**Background**

Survey and patrol crews need to watch a stretch of ground for hours from places without a runway. They want a petrol-driven unmanned helicopter with a camera turret that takes off, flies and lands under its own autopilot. Two people bring it in a van and refuel it from a can.

**Goals**

- Fly for 2 hours on one filling.
- Carry 10 kg of payload, the turret included; further loads hang under the belly.
- Show daylight and thermal pictures all round, from 15 degrees above the horizon to straight down, turning at 60 degrees a second.
- Start and idle with the rotor at rest, so that the crew can work beside it.
- If the engine stops, keep the rotor turning and steerable, and keep the controls powered for at least 30 minutes.
- Let the crew stop the engine by a switch on the aircraft and by radio from outside the rotor's reach, with the controls still powered.

**Constraints**

- Take-off mass: 45 kg at most, with fuel and payload.
- Mass with turret but without fuel or other payload: 29 kg.
- With the main blades off, it fits a space 2.7 m long, 0.65 m wide and 0.85 m high.
- Touchdown at 1 m/s at full mass must not bend anything for good.
- Air temperature from -20 to +40 °C.
- On-board supply: 24 V nominal, as the payloads use.
- Volume: 30 a year. This is a middle-priced product: neither a hobby machine nor one where cost is no object.

Processes and suppliers are open.

---

Sizes are in mm unless stated. X points forward, Y left and Z up; the mast axis at ground level is the origin.

**1. What 45 kg asks of the rotor**

The rotor must hold 45 x 9.81 = 441 N. A 2,200 rotor sweeps 3.8 m². Ideal hover power is 441 x √(441 / (2 x 1.225 x 3.8)) = 3.0 kW, or about 5.1 kW at 60% efficiency. Tail, gears, fan and alternator bring it to about 6 kW. A 1,800 rotor would need 6.2 kW at the mast alone and leave little of an 8 kW engine. I take 2,200, with a bought 100 cc flat twin of 8 kW at 8,400 rpm.

**2. One main rotor and a long boom**

Two coaxial rotors would need no tail. They also need a second hub and control system, and about 200 more height, which breaks the 0.85 m limit. I choose one two-blade rotor and a 440 tail rotor. The tail shaft stands 1,400 behind the mast, which leaves about 80 between the two discs. At 57 N m peak mast torque the tail must push 57 / 1.4 = 41 N.

**3. From 8,400 to 1,400 rpm**

- The engine stands with its crankshaft upright, parallel to the mast. A 25 wide toothed belt (36 to 72 teeth) halves the speed, and module 3 gears (20 to 60 teeth) divide it by three.
- A single 6:1 pair with the same pinion would need a gear 366 across, and would leave no 4,200 rpm shaft to drive the tail.
- Peak tooth force is 20 N m / 0.03 m = 667 N. On the 28 wide acetal gear that is about 19 MPa at the tooth root. Acetal on steel runs open without oil; its heat at 13 m/s has to be worked out and its life tested.
- A centrifugal clutch, estimated to bite near 3,500 rpm, lets the engine idle with the rotor still.
- Two sprag freewheels of 17 N m each share the countershaft's 20 N m; whether they hold the engine's torque pulses has to be worked out. They sit before the tail take-off, so a coasting rotor still drives the tail.

**4. A stiff box round the mast**

Two 3 mm 6061 side frames stand 80 apart. Two milled bearing blocks and two bulkheads close them to a box. The 42CrMo4 mast is 25 across at its bearings and bored 14 to save mass. It tapers to 15 where the swashplate slides. Peak torque gives 16 x 57,000 / (π x 15³) = 86 MPa there, and more at the cross-bolt holes, where fatigue under bending is still to be worked out. Stiffness sets the 25: I estimate that whirl starts near 1,700 rpm, to be tested.

**5. A head that must hold 6 kN**

A 0.48 kg blade with its centre at about 0.6 m pulls 0.48 x 0.6 x 147² = 6.2 kN; I allow 7 kN with its grip. A thrust bearing of about 15 kN static rating takes this, so the needle bearings carry only side loads and bending. The spindle's weakest pulled section, 12 across around an M8 thread, sees 7,000 / 63 = 111 MPa; the M8 screw that holds the bearing on sees 7,000 / 36.6 = 191 MPa before preload. Preload and the fatigue of both must be settled before release. The spindle is case-hardened 16MnCr5 because the needles run directly on it. It teeters 3 degrees each way in rubber dampers.

**6. Three servos under a swashplate**

At 21 degrees of pitch, the blade's own inertia twists it flat with about 1.5 N m, or 47 N at the 32 pitch arm. The worst-placed servo then sees about 35 N, which is 0.9 N m on its 25 horn against 2.5 N m rated. Air loads are extra and to be measured. The pitch rods pass through a forked plate under the hub, which turns the swashplate and replaces scissor links.

**7. A tail shaft that must not whip**

The shaft is 8 x 1.5 stainless tube at 6,300 rpm. Four carriers leave spans of up to about 265, which whip near 15,600 rpm. Two carriers would leave spans near 392 and only about 13% margin. Over 60 °C the aluminium boom grows about 0.4 more than the shaft; a slotted coupling allows 4. The tail servo sits at the tail, so it needs no pushrod along the boom, just a cable in a conduit.

**8. Hot air kept from the fuel**

Sheet-metal ducts enclose each cylinder and silencer and lead the fan's air out through the floor. Two HDPE tanks of about 4.8 litres stand beside the mast, near the centre of gravity. Their main tops stay 10 below the main gear, because HDPE swells in petrol. How warm they get beside the ducts is to be measured. With oil, header tank and hoses I count 7.5 kg of fuel.

**9. A turret that sees straight down**

Fork and ball are sintered PA12, since each is a thin hollow shape needed 30 times a year. Reaching 60 degrees a second in 0.1 s takes about 0.05 N m in pan and 0.03 in tilt, against 0.3 and 0.15 rated. A slip ring allows endless pan. Four rubber mounts are to keep engine vibration from the cameras; their stiffness must be matched to the turret's mass and the rotor's beats.

**10. Skids as the spring, skin as a cover**

Hardened 42CrMo4 tube, 18 across, forms arches and runners in one weldment. The fairing is formed ASA, 1.6 thick, because forming tools suit 30 sets a year. It carries only air loads.

**11. Power that outlasts the engine**

An alternator feeds a 26 V bus. Two 22.2 V, 3.3 Ah batteries join it through diodes and hold 147 Wh. At 5 A (130 W) that lasts 1.1 hours. The stop switch and a separate radio line cut only the ignition.

**How the pieces are made**

- Frames, floor, avionics tray and tail lever: laser-cut plate. Frames and bearing blocks are reamed together for their dowels and stay a marked set.
- Blocks, bulkheads, hub and grips: milled. Both seats of a bearing block are bored in one set-up.
- Mast, countershaft and spindle: turned, then ground at their seats.
- Intake duct, nose and turret shells: sintered PA12.
- Tanks: rotationally moulded.
- Bought: engine, blades, servos, bevel gears, bearings, cameras, gimbal motors and radio.

**Order of assembly**

1. Build the gearbox on the bench and dowel it to the left frame.
2. Add engine, bulkheads, cross members and belt, then the right frame. A jack bolt tensions the belt.
3. Fit silencers, ducts, floor and skids.
4. Push the finished boom into the bevel case, lock it and clamp it.
5. Fit swashplate, rods and head, then turret, avionics, tanks and batteries.
6. Close with nose, belly panel, fairing and cowl; fit the blades last.

For service, the cowl comes off by its screws. A screwed-on flange on the large pulley lets the belt be changed.

**Check against the brief**

The model that follows doesn't yet have the changes named here; tail guard, rotor brake, stop switch, fairing rib, empty mass, payload outlet, belly bracket, refuelling hose and pump, the sums still owed and the buyer's answer on the view aft hold up its release.

- **29 kg without fuel: missed.** The parts add up to an estimated 32.3 kg. The aircraft must shed 3.3 kg plus what the changes below add; where, and at what cost, has to be worked out, and whirl, touchdown and fairing vibration estimated again for the lighter build.
- **45 kg, 10 kg payload and full tanks together: missed.** Full tanks leave 6.7 kg of payload, turret included. A 10 kg payload leaves 4.2 kg of fuel. At 29 kg empty both fit: 29 + 7.5 + 8.5 beside the turret = 45 kg.
- **2 hours: to be tested with full tanks, missed with 10 kg of payload.** Over 12 kWh, 7.5 kg of fuel allows 0.62 kg per kWh, but 4.2 kg allows only 0.35, too little for a two-stroke. At 29 kg empty it too would have 7.5 kg.
- **Transport space: met**, at about 2.41 x 0.56 x 0.75 m.
- **Camera rate: met**, at 90 degrees a second.
- **Camera view: met ahead and abeam**, at +20 to -120 degrees with endless pan; **missed aft**, where the belly blocks the view at 15 degrees up and the skid legs cross the picture. Taller skids would still cross it, so I ask the buyer: is turning the aircraft to look aft enough?
- **Idle with rotor at rest: to be tested**, once the rotor has its brake.
- **Engine failure:** the freewheels keep rotor and tail turning; the glide is to be tested. The 30-minute reserve is met at 5 A from full batteries, with 1.1 hours; cold batteries are to be tested.
- **Engine stop by switch and radio: met as wired**, since each cuts only the ignition. But the switch sits under the belly, about 60 from the hot-air outlets, and must move to where a hand reaches it safely.
- **1 m/s touchdown: to be tested**; I estimate 1.3 m/s.
- **-20 to +40 °C:** met for the tail shaft's growth; electronics and engine are to be tested.
- **24 V supply: met for aircraft and turret**, with a 26 V bus; a further payload has no outlet yet, and needs a fused one from the power board that cuts out with the alternator, to leave the reserve to the controls.
- **Price: not costed.** The processes suit 30 a year, but parts and labour must be costed before release.
- **Loads under the belly: not shown.** A floor block under the centre of gravity offers four M5 screws, two of which also hold a tank cradle; the bracket and its hold at touchdown have to be worked out.
- **Flight by autopilot: to be tested**; board and sensors are drawn.
- **Refuelling from a can: not shown.** The valve under the floor needs a hose and pump, which aren't in the model yet.

Trade-offs I accept, bar the changes named:

- The tail guard reaches only about 15 below the tail rotor, and does so ahead of it. Rocked back about 11 degrees, the blades touch the ground first. The guard must reach further down and aft to touch before them; its size and the boom's load have to be worked out.
- Tilted to its worst angle, the turret clears the ground by only 29, so it must be level for landing.
- The turret's moving joints are sealed only by narrow gaps, and neither turret nor rotor has a brake. Clutch drag could turn the rotor beside the crew: it needs a brake after the freewheels that can't come on in flight.
- The rear fairing's first vibration is estimated near 50 Hz, close to the rotor's second beat at 47 Hz. It needs a shake test, and before that a second bonded rib to lift it clear.

design.py (build123d, millimetres) builds the pieces and their assembly, and ends with product, the parts list, where each made piece names the folder of its shop programs. Its other words: bodies: what moves as one, the first standing still; joins: how the copies of a body hold; joints: a tree, each at 0 in the pose drawn; stops: copies that meet at the end of a range; loops: pins that close a linkage; couples: gears, screws, belts and cables; cables: drawn only; order: each copy with the way it comes from, and how far; show: about six seconds of the product at work; bends: pressed aside as the other moves; yearly: how many are made in a year; spec: the ratings, loads, sizes and flows of such a product; drives: what moves each axis; tools: tool points with their payload; balances: it walks, flies, swims or balances; tolerances: datums, sizes and fits that matter, by piece. Part 1 of 6:

FILE: design.py
"""Unmanned reconnaissance helicopter"Briz": a petrol-engined unmanned helicopter with a camera turret. X to the nose, Y to the left, Z up, the mast on the origin."""

import math
from bisect import bisect
from collections import defaultdict
from functools import cache
from itertools import accumulate

from build123d import *


def rect(u0, v0, u1, v1, radius=0):
    """The corners of a rectangle."""
    return [(u0, v0, radius), (u1, v0, radius), (u1, v1, radius), (u0, v1, radius)]


def polar(radius, angle):
    return radius * math.cos(math.radians(angle)), radius * math.sin(math.radians(angle))


def ring(radius, count, start=0):
    return [polar(radius, start + 360 * k / count) for k in range(count)]


def grid(us, vs):
    return [(u, v) for u in us for v in vs]


def both(size):
    return -size, size


# ---------------------------------------------------------------- standard parts
PITCH = {3: 0.5, 4: 0.7, 5: 0.8, 6: 1.0, 8: 1.25, 12: 1.75}
CLEAR = {3: 3.4, 4: 4.5, 5: 5.5, 6: 6.6, 8: 9}
CAP_HEAD = {3: (5.5, 2.5), 4: (7, 3), 5: (8.5, 4), 6: (10, 5), 8: (13, 6)}  # ISO 4762: head, key
BUTTON_HEAD = {3: (5.7, 1.65, 2), 4: (7.6, 2.2, 2.5), 5: (9.5, 2.75, 3), 8: (14, 4.4, 5)}  # ISO 7380: head, height, key
LOCK_NUT = {4: (7, 3.2, 5), 5: (8, 4.7, 6.2), 8: (13, 6.8, 9.2)}  # ISO 10511: across flats, hexagon, height
BEARINGS = {"688": (8, 16, 5), "6800": (10, 19, 5), "6901": (12, 24, 6), "6002": (15, 32, 9), "6905": (25, 42, 9), "6807": (35, 47, 7)}
THIN_NUT = {4: (7, 2), 6: (10, 3.2), 8: (13, 4), 12: (18, 6)}  # ISO 4035: across flats, height
TAPPING_PILOT = 2.3
CLINCH_HOLE = 4.2  # for M3 nuts and standoffs
BOND, BEARING_GRIP = 0.04, 0.01  # a seat's play for retaining compound, and its grip on a bearing
LEAD_IN = 0.5

# ---------------------------------------------------------------- fairing
SKIN = 1.6
SKIN_DRAFT = 2.5
SKIN_STEP = 25
SKIRT_Z = 240
TAIL_CONE_X = -890
SEAM_GAP, GLUE_LINE = 1, 0.09
TAPE_W, TAPE_T, COWL_TAPE, REAR_TAPE = 25, 0.6, (300, 575), (-775, -150)
LAP_W, LAP_FLANK, LAP_STATIONS = 30, (305, 560), (0, 325)
RIB_X, RIB_HALF, RIB_FLANGE, RIB_WEB, RIB_LUG, POSTS = (-125, -100), 130, 2, 2.5, 5, grid([-76], both(29))
FORMER_X, FORMER_FOOT, FORMER_GRIP, FORMER_THROAT = (-866, -850), 441, 0.3, 43.4
# x, half width, top, keel, height of the widest line, fullness above and below it, tuck of the lower flank
HULL = [(-925, 34, 474, 418, 448, 2.2, 2.2, 0.00),
        (-750, 100, 492, 370, 452, 1.8, 1.7, 0.08),
        (-600, 154, 520, 308, 458, 1.9, 1.9, 0.14),
        (-450, 197, 556, 253, 462, 2.1, 2.7, 0.16),
        (-300, 222, 591, 226, 464, 2.3, 4.3, 0.14),
        (-150, 228, 616, 222, 462, 2.5, 5.2, 0.12),
        (0, 227, 631, 223, 457, 2.7, 5.4, 0.12),
        (150, 221, 627, 224, 450, 2.8, 5.4, 0.11),
        (300, 210, 603, 226, 438, 2.8, 5.2, 0.10),
        (450, 188, 570, 226, 422, 2.8, 4.8, 0.09),
        (560, 166, 541, 230, 410, 2.8, 4.0, 0.09),
        (675, 133, 503, 260, 398, 2.8, 3.0, 0.10),
        (720, 112, 485, 290, 396, 2.6, 2.4, 0.10),
        (750, 92, 469, 316, 396, 2.4, 2.2, 0.10),
        (775, 70, 454, 342, 398, 2.3, 2.1, 0.10),
        (800, 42, 436, 370, 402, 2.2, 2.2, 0.10)]
# The scoop in each flank: x, height of its upper crease, height of the ramp under it, depth, height at which it runs out
SCOOP = [(-925, 440, 8, 1, 424), (-750, 438, 14, 7, 385), (-600, 441, 20, 14, 362), (-450, 449, 26, 21, 352), (-300, 456, 28, 24, 352), (-150, 460, 28, 24, 350),
         (-60, 462, 30, 24, 348), (0, 453, 34, 22, 346), (50, 427, 36, 17, 340), (100, 388, 28, 8, 326), (150, 342, 20, 0, 296), (200, 326, 20, 0, 284), (675, 326, 20, 0, 284)]
# The spine behind the mast: x, height, half width
SPINE = [(-925, 0, 14), (-750, 6, 34), (-450, 12, 58), (-200, 13, 72), (-100, 9, 72), (0, 0, 64), (100, 0, 64), (675, 0, 50)]
# Trim lines: corners with their radii. Those of the flanks are (x, z), those of the top (x, y).
BROW_X = 628
COWL_EDGE = [(385, 232), (478, 256, 130), (548, 345, 250), (596, 458, 150), (BROW_X, 500), (BROW_X + 30, 540)]
SEAM_X, SHOULDER_Z = 146, 580
SEAM_FLANK = [(238, 232), (252, 292, 100), (286, 362, 8), (206, 380, 14), (190, 408, 30), (207, 469, 8), (126, 487, 14), (108, 515, 20), (SEAM_X, 560, 14), (SEAM_X, 660)]
SEAM_TOP = [(SEAM_X, 240), (SEAM_X, 166, 8), (72, 152, 30), (40, 120, 30), (30, 60)]
REAR_EDGE = [(-215, 232), (-322, 252, 90), (-366, 352, 120), (-452, 393, 70), (-700, 406, 400), (-935, 442)]
COWL_STATIONS, REAR_STATIONS = (0, 650), (-900, 300)
MAST_OPENING = 180
INTAKE_X, INTAKE = 198, (170, 214)
VENTS = [[(196, 190, 4), (207, 179, 8), (251, 156, 2.6), (266, 170, 2.6), (246, 187, 4)], [(259, 150, 2.6), (322, 88, 2.3), (273, 163, 2.6)]]
# Slots beside the spine: from x and y, to x and y, width
SLOTS = [(-710, 19, -645, 21, 11), (-620, 22, -550, 26, 14), (-520, 28, -442, 33, 17), (-412, 35, -335, 42, 20), (-255, 122, -205, 124, 6)]
TAIL_NOTCH = [(-910, -36), (-800, 0, 8), (-910, 36)]
# The nose lies inside the cowl. Its cheeks are a curve (x, y) at the tip's height, raked back below it down to a ledge (x, z).
NOSE_WALL, NOSE_INSET, NOSE_LAP = 2, 2.2, 25
NOSE_STATIONS = (400, 800)
NOSE_TIP_Z, CHEEK_RAKE = 438, 0.36
CHEEK = [(818, -42), (790, 0), (756, 46), (690, 106), (614, 134), (540, 143), (400, 150)]
LEDGE = [(380, 430), (535, 352), (600, 325), (658, 308), (705, 301), (745, 300), (830, 300)]
# The dark panel under the tail: x, half width, keel, fullness
BELLY = [(-900, 29, 414, 1.8), (-875, 36, 409, 1.8), (-750, 76, 374, 1.7), (-600, 129, 313, 1.8), (-450, 168, 257, 2.4), (-375, 184, 240, 2.8), (-275, 196, 229, 3.1), (-250, 198, 228, 3.1)]
NOSE_SEAT_Z = 237
BELLY_RIM, BELLY_ENDS, BELLY_TUCK = 424, (-875, -285), 0.06
# Screws of the skins: x, z, thread. Each sits in a grommet, on a stay from the side frame.
STAYS = {"Top stay": (103, 616, 4), "Cowl stay": (264, 286, 4), "Middle stay": (201, 297, 3), "Rear stay": (-258, 262, 4), "Front belly stay": (-385, 322, 4), "Rear belly stay": (-462, 352, 4)}
STAY_D, STAY_BEND, STAY_LEAD, STAY_THREAD = 10, 25, 18, 10
GROMMETS = {4: (12, 7), 3: (8, 5)}  # by thread: flange, hole in the skin
GROMMET_LIP = 1.5
LIGHT_SPOT, LIGHT_STEM = (162, 446), 6

# ---------------------------------------------------------------- frame
FRAME_Y, FRAME_T, FRAME_Z = 40, 3, 242
FLOOR_T = 2
FLOOR_Z = FRAME_Z - FLOOR_T
TRAY_Z, TRAY_T, TRAY_SWAY, GEL_MOUNT = 366, 2, 5, (14, 15)
SIDE_FRAME = [(-300, FRAME_Z, 20), (564, FRAME_Z, 3), (564, 290, 20), (524, TRAY_Z - TRAY_SWAY, 10), (318, TRAY_Z - TRAY_SWAY, 4), (318, 414, 6), (146, 414, 3), (146, 450, 10), (113, 500, 20), (113, 592, 12),
              (87, 592, 12), (70, 490, 20), (-200, 490, 12), (-250, 444, 20), (-472, 444, 10), (-472, 345, 20)]
FRAME_WINDOWS = [rect(-172, 318, 128, 365, 8), rect(-88, 384, 88, 421, 8), rect(-60, 438, 30, 468, 12), rect(-165, 266, -45, 305, 14), rect(5, 266, 145, 305, 10), rect(385, 272, 505, 335, 16),
                 rect(-410, 378, -215, 416, 16), [(-295, 360, 10), (-295, 312, 10), (-200, 300, 10), (-200, 360, 10)]]
LEAD_HOLE, LEAD_HOLE_D = (290, 332), 14
FOOT_BLOCK, FOOT_SCREW_X, FOOT_SCREW_Y, FOOT_SIDE_X = (44, 12), 16, 28, 6
ARCH_X = (-202, 157)
# The first floor block lies under the centre of gravity; a payload's bracket goes under its screws
FLOOR_BLOCK_X, NOSE_BLOCK_X, TRAY_BLOCK_X = (-10, -140, 345), 540, (345, 494)
SPACERS = [(-20, 285), (-330, 345), (232, 270)]
# Two bulkheads close the side frames and the bearing blocks to a box; each of their ribs takes a screw from either frame
BULKHEAD_T, BULKHEAD_WEB, BULKHEAD_RIB, BULKHEAD_RIM = 8, 2, 9, 4
FRONT_BULKHEAD_X, FRONT_RIBS = 101, (376, 405, 444, 484)
REAR_BULKHEAD_X, REAR_RIBS, HOSE_WINDOW, BOOM_WAY = -188, (262, 320, 376, 420, 484), rect(-24, 272, 12, 306, 10), 46
SIDE_THREAD, BELT_TAKE_UP, JACK_BOLT, JACK_HEAD = 10, 2, 55, 4
FLOOR = [(-280, -110, 12), (-240, -125, 30), (400, -125, 30), (430, -103, 10), (430, 103, 10), (400, 125, 30), (-240, 125, 30), (-280, 110, 12)]
FLOOR_WINDOWS = [rect(25, -26, 115, 26, 12), rect(195, -26, 250, 26, 12)]
# Heat shield and firewall close a duct round each cylinder and its silencer, from the fan's shroud down to an outlet in the floor
AIR_OUTLET = (150, 47, 238, 117)
SHIELD_X, FIREWALL_X, SHIELD_Y, SHIELD_Z, SHIELD_T = 146, 242, 143, (243, 512), 1
SHIELD_FLANGE, SHIELD_FLANGES, FIREWALL_FLANGES = 12, [(243, 444)], [(243, 316), (336, 412)]
SHIELD_SCREWS, FIREWALL_LIP, LIP_SCREWS = grid([-7], (259, 372, 402)), 15, grid([8], (280, 385, 490))
CRADLE_X, CRADLE_T, CRADLE_H, CRADLE_HORN = (FLOOR_BLOCK_X[0] + FOOT_SCREW_X, FLOOR_BLOCK_X[1] + FOOT_SCREW_X), 10, 18, 24

# ---------------------------------------------------------------- skids
SKID_D, ARCH_WALL, RUNNER_WALL, TRACK = 18, 2, 1.5, 536
ARCH_LEAN, ARCH_BEND, ARCH_SHORT = 80, 205, 3
ARCH_TOP = FLOOR_Z - SKID_D / 2
ARCH_LEG = (ARCH_TOP - SKID_D / 2 - ARCH_BEND * (1 - math.cos(math.radians(ARCH_LEAN)))) / math.sin(math.radians(ARCH_LEAN))
ARCH_FLAT = TRACK - 2 * (ARCH_LEG * math.cos(math.radians(ARCH_LEAN)) + ARCH_BEND * math.sin(math.radians(ARCH_LEAN)))
ARCH_PATH = [ARCH_LEG - ARCH_SHORT, (-ARCH_LEAN, ARCH_BEND), ARCH_FLAT, (-ARCH_LEAN, ARCH_BEND), ARCH_LEG - ARCH_SHORT]
RUNNER_X, RUNNER_FLAT, RUNNER_TIP, RUNNER_RISE, RUNNER_BEND = 10, 516, 30, 55, 55
RUNNER_PATH = [RUNNER_TIP, (RUNNER_RISE, RUNNER_BEND), RUNNER_FLAT, (RUNNER_RISE, RUNNER_BEND), RUNNER_TIP]
SKID_CLAMP_H, SKID_CLAMP_W = 22, 16

# ---------------------------------------------------------------- engine and transmission
# 8,400 rpm at the engine; the belt halves it and the spur gears give 1,400 rpm at the mast
ENGINE_X, ENGINE_Z, ENGINE_PLATE_T = 194, 410, 10
ENGINE_SCREWS, ENGINE_SIDE_X, ENGINE_PLATE_HALF = [(-28, -28), (-28, 28), (28, -28), (28, 28)], (-37, -12, 12, 37), 44
CYLINDER_Z, PLUG_Y, PLUG_D, BAFFLE_Y = 55, 168, 20, 46.5
SHROUD_TOP, SHROUD_T, FAN_INLET, DUCT_SCREWS = 146, 4, 84, ring(48, 4, 45)
DUCT_WALL, DUCT_FLANGE, DUCT_THROAT, DUCT_RISE, DUCT_GAP = 1.5, 2, 104, 27, 3
# The carburettor draws outside air from the intake, by a snorkel and a box round its filter
SNORKEL, SNORKEL_X, SNORKEL_Z, SNORKEL_BEND, SNORKEL_EARS, SNORKEL_FLANGE = (52, 24), (292, 332), 576, 22, both(33), 2.5
FILTER, AIR_BOX_GAP = (62, 52), 5
EXHAUST_Y, EXHAUST_Z, EXHAUST_SCREWS = 95, 10, [(-8, -18), (-8, 18)]
STINGER_X, STINGER_D = 22, 16
CARB_X, CARB_SCREW_Z, CARB_MOUTH = 50, 25, 62
THROTTLE_X, THROTTLE_Z, THROTTLE_LINK, THROTTLE_TURN = 275, ENGINE_Z + CYLINDER_Z, 73, 75
CRANK_D, KEY_W, KEY_TOP = 12, 4, 7.5
SHOE_Z, SHOE_T, SHOE_D, SHOE_SLIT, SHOE_SLIT_R, CLUTCH_GAP = 373, 14, 66, 6, 17, 0.15
SHOE_HINGE, SHOE_LEAF = 5.5, (-140, -155)  # the leaf's thickness, and the angles of its ends from the shoe's tip
BELL_D, BELL_BORE, BELL_WEB, BELL_H = 76, 71, 8, 30
BELL_PILOT_D, BELL_PILOT_H, BELL_PILOT_PLAY, BELL_HOLE = 19, 4, 0.02, 16.5  # centres the bell in the small pulley
PULLEY_Z, PULLEY_W, PULLEY_FLANGE_T, PULLEY_SCREW_R = 331, 28, 2, 19
BELT_PITCH, BELT_W, BELT_PITCH_LINE, BELT_BACK = 5, 25, 0.6, 1.7
GROOVE_R, GROOVE_DEPTH, TOOTH_TIP_R = 1.6, 2.1, 0.5  # HTD 5M
SMALL_PULLEY, LARGE_PULLEY = 36, 72
MODULE, PINION_TEETH, GEAR_TEETH, BACKLASH = 3, 20, 60, 0.2
COUNTER_X = -MODULE * (PINION_TEETH + GEAR_TEETH) / 2
SHAFT_D, SHAFT_PIN, MAST_PLAY = 15, 5, 0.06
# The mast is thick up to the swashplate: with its frame it is stiff enough to keep the rotor's whirl a fifth above flight speed
MAST_D, MAST_TAPER, MAST_BLEND, MAST_BORE = 25, (576, 596), 15, (14, 150)
BLOCK_T, LOWER_BLOCK_Z, UPPER_BLOCK_Z = 12, 370, 478
BLOCK_X = (REAR_BULKHEAD_X + BULKHEAD_T / 2 + 0.5, FRONT_BULKHEAD_X - BULKHEAD_T / 2 - 0.5)
BLOCK_SCREWS, BLOCK_DOWELS, DOWEL = (-174, -60, 30, 87), (-120, 15), (5, 10)
BLOCK_WINDOWS = [rect(-174, -25, -149, 25, 7), rect(-70, -24, -42, 24, 7), rect(53, -25, 87, 25, 7)]
GEAR_FOOT = LOWER_BLOCK_Z + BLOCK_T
GEAR_Z, GEAR_W, GEAR_WEB, GEAR_RIM = 388, 28, (398, 406), 154
GEAR_HUB_D, GEAR_FLANGE_D, GEAR_HUB_TOP, GEAR_SCREW_R, GEAR_PIN_Z = 36, 72, 427, 24, 420
PINION_PIN_Z, PINION_TOP = 422.5, 428
FREEWHEEL, FREEWHEEL_Z, FREEWHEEL_SEAT = (35, 11), 334, 14.99  # CSK15PP, keyed in both rings
FREEWHEEL_KEY, FREEWHEEL_KEYWAY, PULLEY_KEYWAY = 2, 0.6, 1.98  # P9
SHAFT_KEY, SHAFT_KEYSEAT, SHAFT_KEYWAY = (5, 3, 20), 1.9, 1.2  # DIN 6885-3
SENSOR_R, MAGNET = 31, (6, 3)
SPACER_LENGTH = 10
# Bevel gears of module 1.25: teeth, mate's teeth, bore, hub, back of the hub and cross pin from the apex, pin
BEVEL_MODULE, BEVEL_FACE = 1.25, 5.5
BEVELS = {"Crown wheel": (30, 20, SHAFT_D, 28, 28, 21, SHAFT_PIN), "Bevel pinion": (20, 30, 8, 18, 31, 25.5, 3), "Mitre gear": (20, 20, 8, 18, 23, 18.5, 3)}
# The case of the tail's take-off, measured from the countershaft
CASE_HALF, CASE_REAR, CASE_NECK, CASE_FOOT, CASE_FLOOR, CASE_ROOM = 24, -46, 19, 429, 434, 42
CASE_PILOT, CASE_PILOT_H, CASE_SCREW, CASE_BORE, CASE_LOCK_X, SHAFT_SEAL = 46, 1.5, 19, 30, -40.5, (15, 21, 3)

# ---------------------------------------------------------------- rotor head
ROTOR_D, HUB_Z, AZIMUTH = 2200, 730, -8
HUB_D, HUB_HALF, HUB_SHOULDER, NECK, HUB_FOOT = 32, 35, 24, (31, 26), -64
MAST_TOP, HUB_BOLTS, HUB_BOLT_HOLE, HUB_SEAT = -19, (-35, -52), 4.05, 14.95
SPINDLE_D, DAMPER, TEETER = 15, (27, 10), 3
SPINDLE_MIDDLE, SPINDLE_FLATS, SPINDLE_HALF, SPINDLE_FILLET = 19, 16, 23, 1.5
TEETER_PIN, TEETER_SLEEVE_D, TEETER_ROOM, CHEEK_PLAY = (6, 24), 26, 21.6, 0.06
NEEDLE, NEEDLE_SEAT, NEEDLE_GAP = (15, 21, 12), 20.96, 9  # HK1512 in an R7 bore
GRIP_X, GRIP_WEB, FORK_X, FORK, FORK_GAP, BLADE_BOLT_X = 38, 4, 82, (32, 36), 18, 112
THRUST_X = GRIP_X + 2 * NEEDLE[2] + NEEDLE_GAP + GRIP_WEB
THRUST = (12, 26, 9)  # 51101
END_FLOAT = 0.04  # set with shims
PITCH_R, ARM_T, ARM_HALF, ARM_SCREWS = 32, 5, 6, (46, 58)
ARM_KEY_W, ARM_KEY_X, ARM_SLOT_DEPTH = 7, (42, 61), 1.5  # a key on the grip, in a slot in the back of the pitch arm
ARM_KEY_PLAY, ARM_KEY_CHAMFER, ARM_GAP = 0.02, 0.3, 0.2
DRIVER_T, DRIVER_SCREW_X = 3, 11.5
CHORD, ROOT_W, ROOT_END, FULL_CHORD_X = 90, 32, 170, 330
LEADING_EDGE = -0.27 * CHORD

# ---------------------------------------------------------------- swashplate and servos
SWASH_Z, SWASH_R, SWASH_DROP = 617, 50, 13
SWASH_ARMS = (180, 60, -60)
SWASH_BALL = (25, 16, 30, 10)  # GE15FW: sphere, its width, outer ring, its width
BALL_HALF, ROD_END, ROD_D, ROD_IN = 5, 18, 4, 8
GUIDE_X, GUIDE_T, GUIDE_SLOT, GUIDE_SCREWS = -65, 3, (560, 642), [(-83, -9), (-83, 9)]
# A standard servo: the origin is on its shaft, level with the seat of its lugs
SERVO_CASE, SERVO_DEPTH, SERVO_LUG = (-30, -10, 10, 10), (-30, 9), 2.5
SERVO_WINDOW, SERVO_SCREWS = (-30.3, -10.3, 10.3, 10.3), [(-34, -5), (-34, 5), (14, -5), (14, 5)]
HORN, SHORT_HORN, HORN_FACE = 25, 10, 15
SERVO_Z, SERVO_R, MOUNT_T, MOUNT_SCREWS = 532, SWASH_R - BALL_HALF - HORN_FACE, 10, (14.5, 25)
SERVO_DRIVE = (2.5, 5, 600)  # N m rated and peak, degrees a second
LINK_T, SHOULDER = 3, 3.15
SHOE_WAIST, SHOE_FLANGE, SHOE_PLAY = 7, 10, 0.2

# ---------------------------------------------------------------- boom and tail
BOOM_D, BOOM_WALL, BOOM_Z, BOOM_X = 40, 1.5, 450, (-1342, -169)
TAIL_X, TAIL_Y, TAIL_ROTOR_D, TAIL_LEAN = -1400, -70, 440, 60
SLEEVE_X, SLEEVE_D = (-885, -820), 46
SADDLE_X, SADDLE_W, SADDLE_FOOT, SADDLE_SCREW_Y, SADDLE_SIDE_X, SADDLE_SIDE_Z = (-206, -440), 24, -28, 28, 6, -21
TAIL_SHAFT_D, TAIL_SHAFT_WALL, CARRIER_X, CARRIER_W, O_RING = 8, 1.5, (-460, -715, -970, -1215), 12, (32, 2.5)
BOOM_LOOM_R, BOOM_LOOM_D, BOOM_LOOM_X, CONDUIT_WALL, CONDUIT_SHORT = 11.8, 5, (-400, -1256), 0.5, 13
PLUG_LENGTH, PLUG_SCREW_X = 60, -179
COUPLING_D, COUPLING_X, COUPLING_PIN_X, COUPLING_FLOAT, COUPLING_SLOT = 16, (-198, -175), -190, 4, 3.2
GUARD_D, GUARD_WALL, GUARD_X, GUARD_TOP, GUARD_DROP, SOCKET_Z = 12, 1.5, -1283, 423, 29, 403
GUARD_LEAN, GUARD_LOOP, GUARD_KNEE = (9, 50), (147, 50), (-66, 30)
GUARD_CLAMP_X, GUARD_CLAMP_W, GUARD_BLOCK, GUARD_FACE_SCREWS = -1060, 20, 47, ring(24.5, 4, 45)
SOCKET_D, SOCKET_FLATS, COLLAR_WALL = 22, (19, 10), 1.5
# The tail gearbox, measured from the crossing of its shafts
HOUSING, HOUSING_HALF, NOSE_D, HOUSING_SCREW_X, BOOM_SCREW_X = (-20, -22, 55, 21), 21, 29, 42, 72
CAP_SCREW, CAP_T, TAIL_BEARING_Y = 15.5, 4, -15.5
HOUSING_GROOVES, HOUSING_GROOVE = (-17.5, -11.5, 11.5, 17.5), (4, 1)
TAIL_TRAY_T, TAIL_TRAY_SCREWS = 4, [(28, -15), (28, 15), (50, -15), (50, 15)]
TAIL_SERVO, LEVER_PIVOT, LEVER_ARM = (38, 32), (28, -41), 20
LEVER_BALL = (7, 5, 10, 3)  # sphere, its width, outer ring, its width
# The tail rotor: X along a blade, Z outward along the shaft
TAIL_GRIP_X, TAIL_GRIP_D, TAIL_GRIP_LIP, TAIL_FORK_X, TAIL_GAP, TAIL_BOLT_X = 9, 20, 2, 28, 6, 41
TAIL_THRUST, TAIL_SHIM, TAIL_GRIP_SHIM = (8, 16, 5), (8, 10, 0.5), (13, 15.9, 0.5)  # F8-16M between two 688s
TAIL_HUB_D, TAIL_HUB_HALF, TAIL_SEAT, TAIL_SEAT_GRIP, TAIL_STUD = 18, 7.5, 7, 0.02, 10
SLIDER_ENDS, SLIDER_SPAN = (-40.5, -12.5), 7
TAIL_ARM, TAIL_LINK, TAIL_CHORD, TAIL_FORK_H, TAIL_BOLT = 14, 20, 36, 22, 5

# ---------------------------------------------------------------- turret, measured from the crossing of its axes; X is the line of sight
TURRET_X, TURRET_Z, TURRET_PAN, TURRET_D = 450, 131, -45, 160
FORK_TOP, FORK_SLOT, FORK_ARCH, FORK_WALL, FORK_CAP_D = 102, 100, 17, 2.5, 80
BALL_D, BALL_W, BALL_BACK, BALL_BROW = 152, 97, -20, 62
SNOUT_W, SNOUT_FACE, WINDOW_D, WINDOW_T, WINDOWS = 55, 70, 43, 2, [(0, 0), (0, -48)]
LENS_D, LENS_X, DAY_CAMERA, THERMAL_CAMERA = 30, 64, (29, 36), (26, 26)
GYRO, GYRO_X = (16, 16, 5), 16
BALL_SCREWS, BALL_BOSS_Y = [(-42, -40), (-42, 40), (42, -40), (42, 40)], 38
WEIGHT_D, WEIGHT_T, WEIGHT_R, WEIGHT_RISE = 50, 12.5, 63, 30
TILT_SEAT_Y, TILT_SCREW_R, TILT_SHAFT, TILT_FLAT = 59, 25, 12, 4.5
PAN_DISC_T, PAN_SCREW_R = 3, 71
PAN_MOTOR_D, PAN_MOTOR_H, PAN_ROTOR_H, PAN_ROTOR_SCREW_R, PAN_STATOR_SCREW_R = 63, 24, 16, 12.5, 16
ISOLATORS, TURRET_PLATE_T = [(-50, -26), (-50, 26), (50, -26), (50, 26)], 2
DECK_HALF, DECK_T, DECK_FLOOR, DECK_SIDE_X, TURRET_SWAY = 64, 12, 3, 30, 4

# ---------------------------------------------------------------- fuel and electrics
TANK_X, TANK_L, TANK_Y, TANK_H, TANK_WALL, TANK_R = -60, 356, (68, 190), 136, 3, 12
TANK_BILGE, FILLER_Y, FILLER_D, FILLER_H = (137, 58), 140, 40, 18
TANK_STRAP_X, STRAP_W, STRAP_T = (-155, 51), 25, 1.2
HEADER, HEADER_X, HEADER_SCREWS, NIPPLE = (64, 56, 48), -72, [(-22, 0), (22, 0)], 8
FILL_VALVE_AT, VENT_AT, VENT_HOLE = (-256, -20), (-270, 80), 8
VENT_VALVE, VENT_SCREWS, VENT_INLETS, VENT_OUTLET = (16, 30, 20), grid([0], both(21)), grid(both(8), [14]), (0, 14)
SENDER_AT, SENDER_L = (0, -7), 144
BATTERY, BATTERY_X, BATTERY_Y = (136, 44, 42), 345, 50
BATTERY_STRAP_X = (BATTERY_X - 45, BATTERY_X + 15)
TRAY = (323, -98, 518, 98)
TRAY_SCREWS = [(x, y) for x in (TRAY_BLOCK_X[0] - FOOT_SCREW_X, TRAY_BLOCK_X[1] + FOOT_SCREW_X) for y in (-FOOT_SCREW_Y, FOOT_SCREW_Y)]
TRAY_LOOM_HOLES, TRAY_LOOM_D = [(348, -72), (348, 72), (417, 0)], 22
# A loom runs aft inside each side frame, shielded from the silencer, rises outside it behind the heat shield, and goes on over the main gear
LOW_LANE_Z, RISER_X, UPPER_LANE_Z = 288, 102, 440
CLIP_REACH, CLIP_HIGH, CLIP_T = 11, 6, 2.5
INNER_CLIPS, RISER_CLIPS = grid((170, 290, 370), [LOW_LANE_Z - CLIP_REACH]), grid([RISER_X + CLIP_REACH], (311, 390))
UPPER_CLIPS = grid((30, -45, -160, -300), [UPPER_LANE_Z - CLIP_REACH])
POWER_BOARD, AUTOPILOT_BOARD, BOARD_T, BOARD_HOLE, BOARD_MARGIN, STANDOFF = (76, 104), (76, 80), 1.6, 3.2, 5, 8
POWER_BOARD_X, AUTOPILOT_X = 372, 464
# The batteries' diodes lie under the power board, screwed to the tray; TO-220F
DIODE_PADS, DIODE_LEGS, DIODE_REACH, DIODE_TAB = grid([-12], (16, -16)), both(2.54), 16.5, 2.6
RADIO, RADIO_AT = (80, 44, 18), (455, -72)
REGULATOR, REGULATOR_AT = (62, 36, 16), (420, 72)
# The ignition unit and the alternator's rectifier have cases of one size
UNIT, UNIT_SCREWS, UNIT_LUG = (66, 44, 24), [(-38, 0), (38, 0)], 2
IGNITION_AT, RECTIFIER_AT = (290, 326), (338, 314)
TAIL_PLUG, TAIL_PLUG_AT = (24, 9, 8), (-355, 431)
ALTIMETER, ALTIMETER_AT = (44, 22, 18), (-254, 14)  # behind the rear arch, clear of a load
STOP_SWITCH_X, MASTER_SWITCH_X = 268, 300

# Plugs on the boards, from each board's middle
POWER_PLUGS = {"left battery": (-32, 22.5), "right battery": (-32, -22.5), "master switch": (-2.5, 0), "rectifier": (-16, -45), "ignition": (-16, 45), "regulator": (1, 45), "left light": (17, 45),
               "stop switch": (-1, -46), "radio": (10, -46), "right light": (21, -46), "autopilot": (32, -12), "turret": (32, 20)}
AUTOPILOT_PLUGS = {"swash servo 1": (-31, -25), "throttle": (-31, -12.5), "swash servo 2": (-31, 0), "swash servo 3": (-31, 12.5), "tail servo": (-31, 25), "regulator": (-16, 34.5), "satellites": (2, 33),
                   "speed sensor": (19, 33), "power": (-17, -33), "radio": (1, -33), "turret": (18, -33), "altimeter": (32, 0), "fuel": (32, -18)}

# ---------------------------------------------------------------- sketches and features
AXES = {"X": Vector(1, 0, 0), "Y": Vector(0, 1, 0), "Z": Vector(0, 0, 1)}
UP, DOWN, FORE, AFT, LEFT, RIGHT = (0, 0, 1), (0, 0, -1), (1, 0, 0), (-1, 0, 0), (0, 1, 0), (0, -1, 0)
CENTRE = [(0, 0)]


def across(axis, at):
    """The plane across an axis. Its sketch has (y, z) across X, (x, z) across Y and (x, y) across Z."""
    return {"X": Plane.YZ.offset(at), "Y": Plane.XZ.offset(-at), "Z": Plane.XY.offset(at)}[axis]


def outline(corners, plane=Plane.XY):
    """A face through corners (u, v), or (u, v, radius); a negative radius is a chamfer."""
    with BuildSketch(plane) as sketch:
        Polygon(*[c[:2] for c in corners], align=None)
        for u, v, radius in (c for c in corners if len(c) > 2 and c[2]):
            (fillet if radius > 0 else chamfer)(sketch.vertices().sort_by_distance((u, v, 0))[0], abs(radius))
    return sketch.sketch


def circles(d, spots=CENTRE):
    with BuildSketch() as sketch:
        with Locations(*spots):
            Circle(d / 2)
    return sketch.sketch


def oblong(a, b, width):
    with BuildSketch() as sketch:
        SlotCenterPoint(((a[0] + b[0]) / 2, (a[1] + b[1]) / 2), b, width)
    return sketch.sketch


def hexagon(across_flats):
    with BuildSketch() as sketch:
        RegularPolygon(across_flats / 2, 6, major_radius=False)
    return sketch.sketch


def pad(sketch, axis, a, b, mode=Mode.ADD):
    """Extrudes a sketch, or a list of corners, from a to b along an axis."""
    sketch = outline(sketch) if isinstance(sketch, list) else sketch
    return extrude(across(axis, a) * sketch, abs(b - a), AXES[axis] * math.copysign(1, b - a), mode=mode)


def pocket(sketch, axis, a, b):
    pad(sketch, axis, a, b, Mode.SUBTRACT)


def boss(d, axis, a, b, spots=CENTRE):
    pad(circles(d, spots), axis, a, b)


def hole(d, axis, a, b, spots=CENTRE):
    pocket(circles(d, spots), axis, a, b)


def tapped(d, axis, a, b, spots=CENTRE):
    """A blind thread from a to b, drilled three pitches deeper."""
    hole(d, axis, a, b, spots)
    hole(d - PITCH[d], axis, b, b + math.copysign(3 * PITCH[d], b - a), spots)


def tapped_at(place, d, depth):
    """The same, down the Z of a place."""
    core = d - PITCH[d]
    for size, length in ((d, depth), (core, depth + 3 * PITCH[d])):
        add(place * Solid.make_cylinder(size / 2, length, Plane((0, 0, 0), z_dir=DOWN)), mode=Mode.SUBTRACT)


def reamed_at(place, d, depth):
    """A blind reamed hole down the Z of a place, with the drill's point beyond it."""
    core, tip = d / 2 - 0.15, depth + 0.5 + 0.3 * d
    with BuildPart(mode=Mode.PRIVATE) as room:
        turned([(0, 0), (d / 2, 0), (d / 2, -depth), (core, -depth), (core, -depth - 0.5), (0, -tip)])
    add(place * room.part, mode=Mode.SUBTRACT)


def barrel_with_rib(d, rib, radius):
    """A circle and a rib that stands out from it, with room for the cutter where they meet."""
    with BuildSketch() as section:
        Circle(d / 2)
        add(outline(rib))
        fillet([v for v in section.vertices() if abs(Vector(v).length - d / 2) < 0.001 and abs(v.X * v.Y) > 0.001], radius)
    return section.sketch


def seat(d, axis, a, b, spots=CENTRE):
    """A bore that fits, with a lead-in at a."""
    hole(d, axis, a, b, spots)
    for spot in spots:
        mouth = Plane(across(axis, a).from_local_coords(spot), z_dir=AXES[axis] * math.copysign(1, b - a))
        add(Solid.make_cone(d / 2 + LEAD_IN, d / 2, LEAD_IN, mouth), mode=Mode.SUBTRACT)


def turned(corners, axis="Z", mode=Mode.ADD):
    """Revolves corners (radius, place along the axis)."""
    plane = {"X": Plane((0, 0, 0), (0, 1, 0), (0, 0, -1)), "Y": Plane.XY, "Z": Plane.XZ}[axis]
    return revolve(outline(corners, plane), Axis((0, 0, 0), AXES[axis]), mode=mode)


def bent(path, start, heading, d, wall=0):
    """Sweeps rod or tube in the XZ plane along lengths and (angle, radius) bends; angles count from X toward Z."""
    with BuildLine() as line:
        end, way = Vector(*start), heading
        for move in path:
            angle, radius = move if isinstance(move, tuple) else (0, 0)
            end = (JernArc(end, polar(1, way), radius, angle) if angle else Line(end, end + polar(move, way))) @ 1
            way += angle
    with BuildSketch(Plane((start[0], 0, start[1]), LEFT, (polar(1, heading)[0], 0, polar(1, heading)[1]))) as section:
        Circle(d / 2)
        if wall:
            Circle(d / 2 - wall, mode=Mode.SUBTRACT)
    sweep(section.sketch, Plane.XZ * line.wire())


def along(table, x):
    """The sizes of a table of rows at x, on smooth curves that never overshoot the rows."""
    k = min(max(bisect([row[0] for row in table], x) - 1, 0), len(table) - 2)
    a, b = table[k], table[k + 1]
    span, t = b[0] - a[0], (x - a[0]) / (b[0] - a[0])

    def slope(row, i):
        rates = [(table[j + 1][i] - table[j][i]) / (table[j + 1][0] - table[j][0]) for j in (row - 1, row) if 0 <= j < len(table) - 1]
        return 2 * rates[0] * rates[-1] / (rates[0] + rates[-1]) if rates[0] * rates[-1] > 0 else 0

    return [(1 + 2 * t) * (1 - t) ** 2 * a[i] + t * (1 - t) ** 2 * span * slope(k, i) + t * t * (3 - 2 * t) * b[i] + t * t * (t - 1) * span * slope(k + 1, i) for i in range(1, len(a))]


def spread(line, shares):
    """Points at these shares of a polyline's length."""
    run = [0, *accumulate(math.dist(a, b) for a, b in zip(line, line[1:]))]
    points = []
    for share in shares:
        k = min(bisect(run, share * run[-1]) - 1, len(line) - 2)
        t = (share * run[-1] - run[k]) / (run[k + 1] - run[k])
        points.append(tuple(u + (v - u) * t for u, v in zip(line[k], line[k + 1])))
    return points


def right_hand(left):
    with BuildPart() as right:
        add(mirror(left, Plane.XZ, mode=Mode.PRIVATE))
    return right.part


# ---------------------------------------------------------------- standard parts
@cache
def make_screw(d, length):
    head, key = CAP_HEAD[d]
    with BuildPart() as screw:
        turned([(0, -length), (d / 2, -length, -0.12 * d), (d / 2, 0), (head / 2, 0), (head / 2, d, -0.1 * d), (0, d)])
        pocket(hexagon(key), "Z", 0.45 * d, d)
    return screw.part


@cache
def make_button_screw(d, length):
    head, high, key = BUTTON_HEAD[d]
    with BuildPart() as screw:
        turned([(0, -length), (d / 2, -length, -0.12 * d), (d / 2, 0), (head / 2, 0), (head / 2, 0.4 * high, 0.2 * d), (0.42 * d, high), (0, high)])
        pocket(hexagon(key), "Z", 0.4 * high, high)
    return screw.part


@cache
def make_tapping_screw():
    with BuildPart() as screw:
        turned([(0, -9.5), (0.3, -9.5), (1.45, -7.2), (1.45, 0), (2.75, 0), (2.75, 2.4, 1), (0, 2.4)])
        pocket(rect(-1.4, -0.3, 1.4, 0.3), "Z", 1.2, 2.4)
        pocket(rect(-0.3, -1.4, 0.3, 1.4), "Z", 1.2, 2.4)
    return screw.part


def make_jack_bolt():
    with BuildPart() as bolt:
        turned([(0, -JACK_BOLT), (3, -JACK_BOLT, -0.6), (3, 0), (0, 0)])
        pad(hexagon(THIN_NUT[6][0]), "Z", 0, JACK_HEAD)
    return bolt.part


def make_clinch_nut():
    with BuildPart() as nut:
        turned([(1.5, -0.9), (CLINCH_HOLE / 2, -0.9), (CLINCH_HOLE / 2, 0), (3.15, 0), (3.15, 1.5), (1.5, 1.5)])
    return nut.part


@cache
def make_lock_nut(d):
    flats, hex_high, high = LOCK_NUT[d]
    with BuildPart() as nut:
        pad(hexagon(flats), "Z", 0, hex_high)
        turned([(0, 0), (0.47 * flats, 0), (0.47 * flats, high, 0.11 * d), (0, high)])
        hole(d, "Z", 0, high)
    return nut.part


@cache
def make_thin_nut(d):
    flats, high = THIN_NUT[d]
    with BuildPart() as nut:
        pad(hexagon(flats), "Z", 0, high)
        hole(d, "Z", 0, high)
    return nut.part


@cache
def make_ring(bore, d, high):
    """A washer, standoff, magnet or other plain ring."""
    with BuildPart() as plain:
        turned(rect(bore / 2, 0, d / 2, high))
    return plain.part


@cache
def make_pin(d, length):
    with BuildPart() as pin:
        turned([(0, 0), (d / 2, 0, -0.1 * d), (d / 2, length, -0.1 * d), (0, length)])
    return pin.part


def make_spring_pin(d, length):
    return make_pin(d + 0.06, length)


def housing_bore(size):
    """N7 for a ball bearing."""
    return round(BEARINGS[size][1] - BEARING_GRIP, 2)


def race(size):
    """The diameter at which a ball bearing's rings are parted."""
    bore, d, _ = BEARINGS[size]
    return bore + 0.32 * (d - bore)


@cache
def make_inner_ring(size):
    bore, _, high = BEARINGS[size]
    with BuildPart() as inner:
        turned([(bore / 2, 0, -0.2), (race(size) / 2, 0), (race(size) / 2, high), (bore / 2, high, -0.2)])
    return inner.part


@cache
def make_outer_ring(size):
    _, d, high = BEARINGS[size]
    with BuildPart() as outer:
        turned([(race(size) / 2 + 0.1, 0), (d / 2, 0, -0.3), (d / 2, high, -0.3), (race(size) / 2 + 0.1, high)])
    return outer.part


@cache
def make_sleeve(bore, d, length):
    with BuildPart() as sleeve:
        turned([(bore / 2, 0), (d / 2, 0, -0.3), (d / 2, length, -0.3), (bore / 2, length)])
    return sleeve.part


# ---------------------------------------------------------------- fairing
UPPER_SHARES = [0, 0.03, 0.06, 0.09, 0.12, 0.15, 0.18, 0.21, 0.25, 0.3, 0.37, 0.45, 0.54, 0.63, 0.72, 0.81, 0.9, 1]
RAMP_SHARES = [0, 1 / 3, 2 / 3, 1]
LOWER_SHARES = [k / 20 for k in range(15)] + [0.76, 0.83, 0.91, 1]
EVEN_SHARES = [k / 24 for k in range(25)]
EASE = [(k / 150) ** 4 for k in range(151)]


def flank(x, z, inset=0.0):
    """(y, z) on the plain hull; top and keel lean from the centre seam, for draft."""
    half, top, keel, mid, above, below, tuck = along(HULL, x)
    high, power = (top - mid, above) if z > mid else (mid - keel, below)
    rise = min(abs(z - mid) / high, 1)
    y = half * (1 - rise ** power) ** (1 / power) * (1 - tuck * rise ** 1.5 * (z < mid)) - inset
    return y, z - math.tan(math.radians(SKIN_DRAFT)) * y * ((z - mid) / high) ** 3


@cache
def hull_points(x):
    """The outside of the left half at x, from the spine to the keel: (y, z) over the upper body, the scoop's ramp and the lower flank."""
    _, top, keel, mid, *_ = along(HULL, x)
    crease, ramp, depth, run_out = along(SCOOP, x)
    spine, spine_half = along(SPINE, x)
    foot = crease - ramp

    def crowned(y, z):
        crown = min(max((spine_half - y) / (0.6 * spine_half), 0), 1)
        return y, z + spine * crown * crown * (3 - 2 * crown)

    upper = [crowned(*flank(x, top + (crease - top) * e)) for e in EASE]
    slope = [flank(x, crease - ramp * k / 6, depth * k / 6) for k in range(7)]
    lower = [flank(x, z, depth * max((z - run_out) / (foot - run_out), 0) ** 1.2) for z in (keel + (foot - keel) * e for e in EASE[::-1])]
    return spread(upper, UPPER_SHARES) + spread(slope, RAMP_SHARES)[1:] + spread(lower, LOWER_SHARES)[1:]


@cache
def nose_points(x):
    _, top, keel, mid, *_ = along(HULL, x)
    return spread([flank(x, top + (mid - top) * e) for e in EASE] + [flank(x, keel + (mid - keel) * e) for e in EASE[-2::-1]], EVEN_SHARES)


@cache
def belly_points(x):
    """The left half of the belly panel at x, from over its rim to the keel."""
    half, keel, power = along(BELLY, x)
    falls = [1 - e for e in EASE[::-1]]
    return spread([(half * (1 - f ** power) ** (1 / power) * (1 - BELLY_TUCK * f), BELLY_RIM + 2 + (keel - BELLY_RIM - 2) * f) for f in falls], EVEN_SHARES)


def inset_points(points_at, x, wall):
    """The same points a wall further in, measured square to the surface."""
    here, aft, fore = points_at(x), points_at(x - 1), points_at(x + 1)
    points = []
    for k, (y, z) in enumerate(here):
        ways = [Vector(b[0] - a[0], b[1] - a[1]).normalized() for a, b in zip(here[max(k - 1, 0):k + 1], here[max(k - 1, 0) + 1:k + 2])]
        way = (ways[0] + ways[-1]).normalized()
        taper = ((fore[k][0] - aft[k][0]) * way.Y - (fore[k][1] - aft[k][1]) * way.X) / 2
        depth = wall * math.hypot(1, taper) / way.dot(ways[0])
        points.append((0, z - depth / way.X) if y < 1e-3 else (y + depth * way.Y, z - depth * way.X))
    return points


def hull_edges(x, wall=0):
    """The three curves of the left half at x, a wall inside the outside."""
    points, edges = [Vector(x, y, z) for y, z in inset_points(hull_points, x, wall)], []
    for shares in (UPPER_SHARES, RAMP_SHARES, LOWER_SHARES):
        edges.append(Edge.make_spline(points[:len(shares)], parameters=shares))
        points = points[len(shares) - 1:]
    return edges


def belly_edges(x, wall=0):
    half = inset_points(belly_points, x, wall)
    points = [Vector(x, y, z) for y, z in half] + [Vector(x, -y, z) for y, z in half[-2::-1]]
    return [Edge.make_spline(points, parameters=list(range(len(points))))]


def skin(edges_at, x0, x1):
    """A skin lofted through its sections between two stations."""
    wires = []
    for x in range(x0, x1 + 1, SKIN_STEP):
        outer, inner = edges_at(x), edges_at(x, SKIN)
        wires.append(Wire([*outer, Edge.make_line(outer[-1] @ 1, inner[-1] @ 1), *inner, Edge.make_line(inner[0] @ 0, outer[0] @ 0)]))
    return Solid.make_loft(wires)


@cache
def skin_spot(x, z, edges_at=hull_edges):
    """The plane that touches the left flank's outside at (x, z)."""
    def at_height(x, z):
        return max((p for edge in edges_at(x) for p in edge.find_intersection_points(Edge.make_line((x, 0, z), (x, 300, z)))), key=lambda p: p.Y)

    fore = at_height(x + 2, z) - at_height(x - 2, z)
    return Plane(at_height(x, z), fore, (at_height(x, z + 1) - at_height(x, z - 1)).cross(fore))


def stay_spot(name):
    return skin_spot(*STAYS[name][:2], belly_edges if "belly" in name else hull_edges)


def skin_holes(*stays):
    """Plane and diameter of the grommets' holes."""
    return [(stay_spot(name), GROMMETS[STAYS[name][2]][1]) for name in stays]


def pierce(holes):
    for spot, d in holes:
        add(Solid.make_cylinder(d / 2, 8, spot.offset(-5)), mode=Mode.SUBTRACT)


def shifted(corners, dx):
    return [(u + dx, *rest) for u, *rest in corners]


@cache
def cowl_windows():
    """Seen from above: the mast's opening, the engine's air intake and the two vents."""
    with BuildSketch() as sketch:
        Circle(MAST_OPENING / 2)
        with Locations((INTAKE_X, 0)):
            Ellipse(INTAKE[0] / 2, INTAKE[1] / 2)
        for vent in VENTS:
            add(outline(vent))
    return sketch.sketch


@cache
def rear_windows():
    """Seen from above: the mast's opening, the cooling slots and the notch for the boom's collar."""
    with BuildSketch() as sketch:
        Circle(MAST_OPENING / 2)
        for x0, y0, x1, y1, width in SLOTS:
            with Locations(((x0 + x1) / 2, (y0 + y1) / 2)):
                RectangleRounded(x1 - x0, width, 2.5, rotation=math.degrees(math.atan2(y1 - y0, x1 - x0)))
        add(outline(TAIL_NOTCH))
    return sketch.sketch


COWL_FRONT = COWL_EDGE + [(700, 540), (700, 232)]
COWL_BACK = shifted(SEAM_FLANK[:-1], SEAM_GAP) + [(SEAM_X + SEAM_GAP, SHOULDER_Z), (-50, SHOULDER_Z), (-50, 232)]
COWL_BACK_TOP = shifted(SEAM_TOP, SEAM_GAP) + [(30, -10), (-50, -10), (-50, 240)]
REAR_FRONT = SEAM_FLANK + [(350, 660), (350, 232)]
REAR_FRONT_TOP = SEAM_TOP + [(30, -10), (350, -10), (350, 240)]
REAR_BACK = REAR_EDGE + [(-935, 232)]


def cowl_holes():
    return skin_holes("Top stay", "Cowl stay")


def rear_holes():
    return skin_holes("Middle stay", "Rear stay") + [(skin_spot(*LIGHT_SPOT), LIGHT_STEM)]


def belly_holes():
    left = skin_holes("Front belly stay", "Rear belly stay")
    return left + [(opposite(spot), d) for spot, d in left]


def opposite(plane):
    """The same plane on the right side."""
    return Plane(*(Vector(v.X, -v.Y, v.Z) for v in (plane.origin, plane.x_dir, plane.z_dir)))


@cache
def make_cowl_left():
    with BuildPart() as cowl:
        add(skin(hull_edges, *COWL_STATIONS))
        split(bisect_by=across("Z", SKIRT_Z))
        split(bisect_by=across("Y", GLUE_LINE), keep=Keep.BOTTOM)
        split(bisect_by=across("X", BROW_X), keep=Keep.BOTTOM)
        pocket(COWL_FRONT, "Y", -300, 300)
        pocket(COWL_BACK, "Y", -300, 300)
        pocket(COWL_BACK_TOP, "Z", SHOULDER_Z - 5, 700)
        pocket(cowl_windows(), "Z", 540, 700)
        pierce(cowl_holes())
    return cowl.part


@cache
def make_rear_fairing_left():
    with BuildPart() as fairing:
        add(skin(hull_edges, *REAR_STATIONS))
        split(bisect_by=across("Z", SKIRT_Z))
        split(bisect_by=across("Y", GLUE_LINE), keep=Keep.BOTTOM)
        split(bisect_by=across("X", TAIL_CONE_X))
        pocket(REAR_FRONT, "Y", -300, 300)
        pocket(REAR_BACK, "Y", -300, 300)
        pocket(REAR_FRONT_TOP, "Z", SHOULDER_Z - 5, 700)
        pocket(rear_windows(), "Z", 455, 700)
        pierce(rear_holes())
    return fairing.part


def make_cowl_right():
    return right_hand(make_cowl_left())


def make_rear_fairing_right():
    return right_hand(make_rear_fairing_left())

def make_seam_tape(x0, x1):
    """Laps the joint of two halves from the inside, along the spine."""
    def face(x, wall):
        top = hull_edges(x, wall)[0]
        left = [top @ 0] + [top.find_intersection_points(Edge.make_line((x, y, 0), (x, y, HUB_Z)))[0] for y in (TAPE_W * k / 6 for k in (1, 2, 3))]
        return [Vector(p.X, -p.Y, p.Z) for p in left[:0:-1]] + left

    wires = [Wire.make_polygon(face(x, SKIN + GLUE_LINE) + face(x, SKIN + GLUE_LINE + TAPE_T)[::-1]) for x in range(x0, x1 + 1, SKIN_STEP)]
    with BuildPart() as tape:
        add(Solid.make_loft(wires))
    return tape.part


def seam_band(corners):
    with BuildSketch() as band:
        with BuildLine():
            Polyline([corner[:2] for corner in corners])
            offset(amount=LAP_W / 2)
        make_face()
    return band.sketch


def lap_strip(band):
    """Bonded under the rear fairing's front edge; the cowl slides over its free half, and holds that edge down."""
    with BuildPart() as strip:
        add(skin(lambda x, wall=0: hull_edges(x, SKIN + GLUE_LINE + wall), *LAP_STATIONS))
        add(band, mode=Mode.INTERSECT)
    return strip.part


@cache
def make_seam_strip_left():
    with BuildPart() as band:
        pad(seam_band(SEAM_FLANK[:-1] + [(SEAM_X, SHOULDER_Z)]), "Y", 0, 240)
        split(bisect_by=across("Z", LAP_FLANK[0]))
        split(bisect_by=across("Z", LAP_FLANK[1]), keep=Keep.BOTTOM)
    return lap_strip(band.part)


def make_seam_strip_right():
    return right_hand(make_seam_strip_left())


@cache
def make_shoulder_strip_left():
    with BuildPart() as band:
        pad(seam_band(SEAM_TOP), "Z", LAP_FLANK[1] + SEAM_GAP, HUB_Z)
        hole(MAST_OPENING + 4, "Z", SHOULDER_Z, HUB_Z)
    return lap_strip(band.part)


def make_shoulder_strip_right():
    return right_hand(make_shoulder_strip_left())


def under_roof(stations, wall):
    """All that lies a wall inside the upper body, down to the scoop's crease."""
    wires = []
    for x in stations:
        left = hull_edges(x, wall)[0]
        right = left.mirror(Plane.XZ)
        wires.append(Wire([left, Edge.make_line(left @ 1, right @ 1), right]))
    return Solid.make_loft(wires)


POST_FOOT = UPPER_BLOCK_Z + BLOCK_T
POST_TOP = POST_FOOT + 2 * FRAME_Y


def make_fairing_rib():
    """Bonded under the spine, and screwed to two posts through the mast's opening."""
    (rear, front), top = RIB_X, POST_TOP + RIB_LUG
    with BuildPart() as hollow:
        add(under_roof((rear - 1, front), SKIN + GLUE_LINE + RIB_FLANGE))
        split(bisect_by=across("X", front - RIB_WEB), keep=Keep.BOTTOM)
    with BuildPart() as rib:
        add(under_roof(RIB_X, SKIN + GLUE_LINE))
        add(hollow.part, mode=Mode.SUBTRACT)
        pad(rect(-RIB_HALF, POST_TOP, RIB_HALF, HUB_Z), "X", rear - 1, front + 1, Mode.INTERSECT)
        hole(26, "X", front - RIB_WEB, front, grid((-62, 0, 62), [POST_TOP + 21]))
        for x, y in POSTS:
            pad(rect(front, y - 9, x + 6, y + 9), "Z", POST_TOP, top)
            pad([(front, top), (x + 6, top), (front, top + 28)], "Y", y + math.copysign(9 - RIB_WEB, y), y + math.copysign(9, y))
        hole(CLEAR[4], "Z", POST_TOP, top, POSTS)
    return rib.part


def make_cone_former():
    """Bonded in the tail cone, whose notch it fills; it clips down over the boom's rubber sleeve."""
    throat, bore = FORMER_THROAT / 2, SLEEVE_D - 2 * FORMER_GRIP
    with BuildPart() as wedge:
        add(under_roof(range(REAR_STATIONS[0], -799, SKIN_STEP), -1))
        pad(shifted(TAIL_NOTCH, -4), "Z", BOOM_Z + 12, BOOM_Z + 60, Mode.INTERSECT)
        split(bisect_by=across("X", TAIL_CONE_X + 2))
    with BuildPart() as former:
        add(under_roof(FORMER_X, SKIN + GLUE_LINE))
        split(bisect_by=across("Z", FORMER_FOOT))
        add(wedge.part)
        hole(bore, "X", REAR_STATIONS[0], -800, [(0, BOOM_Z)])
        pocket([(-throat - 1.5, FORMER_FOOT), (throat + 1.5, FORMER_FOOT), (throat, FORMER_FOOT + 2), (throat, BOOM_Z), (-throat, BOOM_Z), (-throat, FORMER_FOOT + 2)], "X", *FORMER_X)
    return former.part


def make_belly_panel():
    with BuildPart() as panel:
        add(skin(belly_edges, BELLY_ENDS[0], BELLY[-2][0]))
        split(bisect_by=across("Z", BELLY_RIM), keep=Keep.BOTTOM)
        split(bisect_by=across("X", BELLY_ENDS[1]), keep=Keep.BOTTOM)
        pierce(belly_holes())
    return panel.part


def nose_body(wall):
    """The nose as one solid, a wall inside its outside."""
    wires = []
    for x in range(NOSE_STATIONS[0], NOSE_STATIONS[1] + 1, 20):
        half = inset_points(nose_points, x, NOSE_INSET + wall)
        wires.append(Wire([Edge.make_spline([Vector(x, side * y, z) for y, z in half], parameters=EVEN_SHARES) for side in (1, -1)]))
    line = Edge.make_spline([Vector(x, y) for x, y in CHEEK])
    plan = [line @ (k / 12) + (line % (k / 12)).rotate(Axis.Z, 90) * 1.07 * wall for k in range(13)]
    with BuildPart() as cheek:
        with BuildSketch(Plane((-CHEEK_RAKE * (NOSE_TIP_Z - 250), 0, 250))):
            with BuildLine():
                Spline(plan)
                Polyline(plan[-1], (plan[-1].X, 250), (950, 250), (950, plan[0].Y), plan[0])
            make_face()
        extrude(amount=320, dir=(CHEEK_RAKE, 0, 1))
        with BuildSketch(across("Y", 300)):
            with BuildLine():
                ledge = Spline([(x, z - 1.05 * wall) for x, z in LEDGE])
                Polyline(ledge @ 1, (LEDGE[-1][0], 600), (LEDGE[0][0], 600), ledge @ 0)
            make_face()
        extrude(amount=400, mode=Mode.INTERSECT)
    with BuildPart() as body:
        add(Solid.make_loft(wires))
        add(cheek.part, mode=Mode.SUBTRACT)
        add(right_hand(cheek.part), mode=Mode.SUBTRACT)
    return body.part
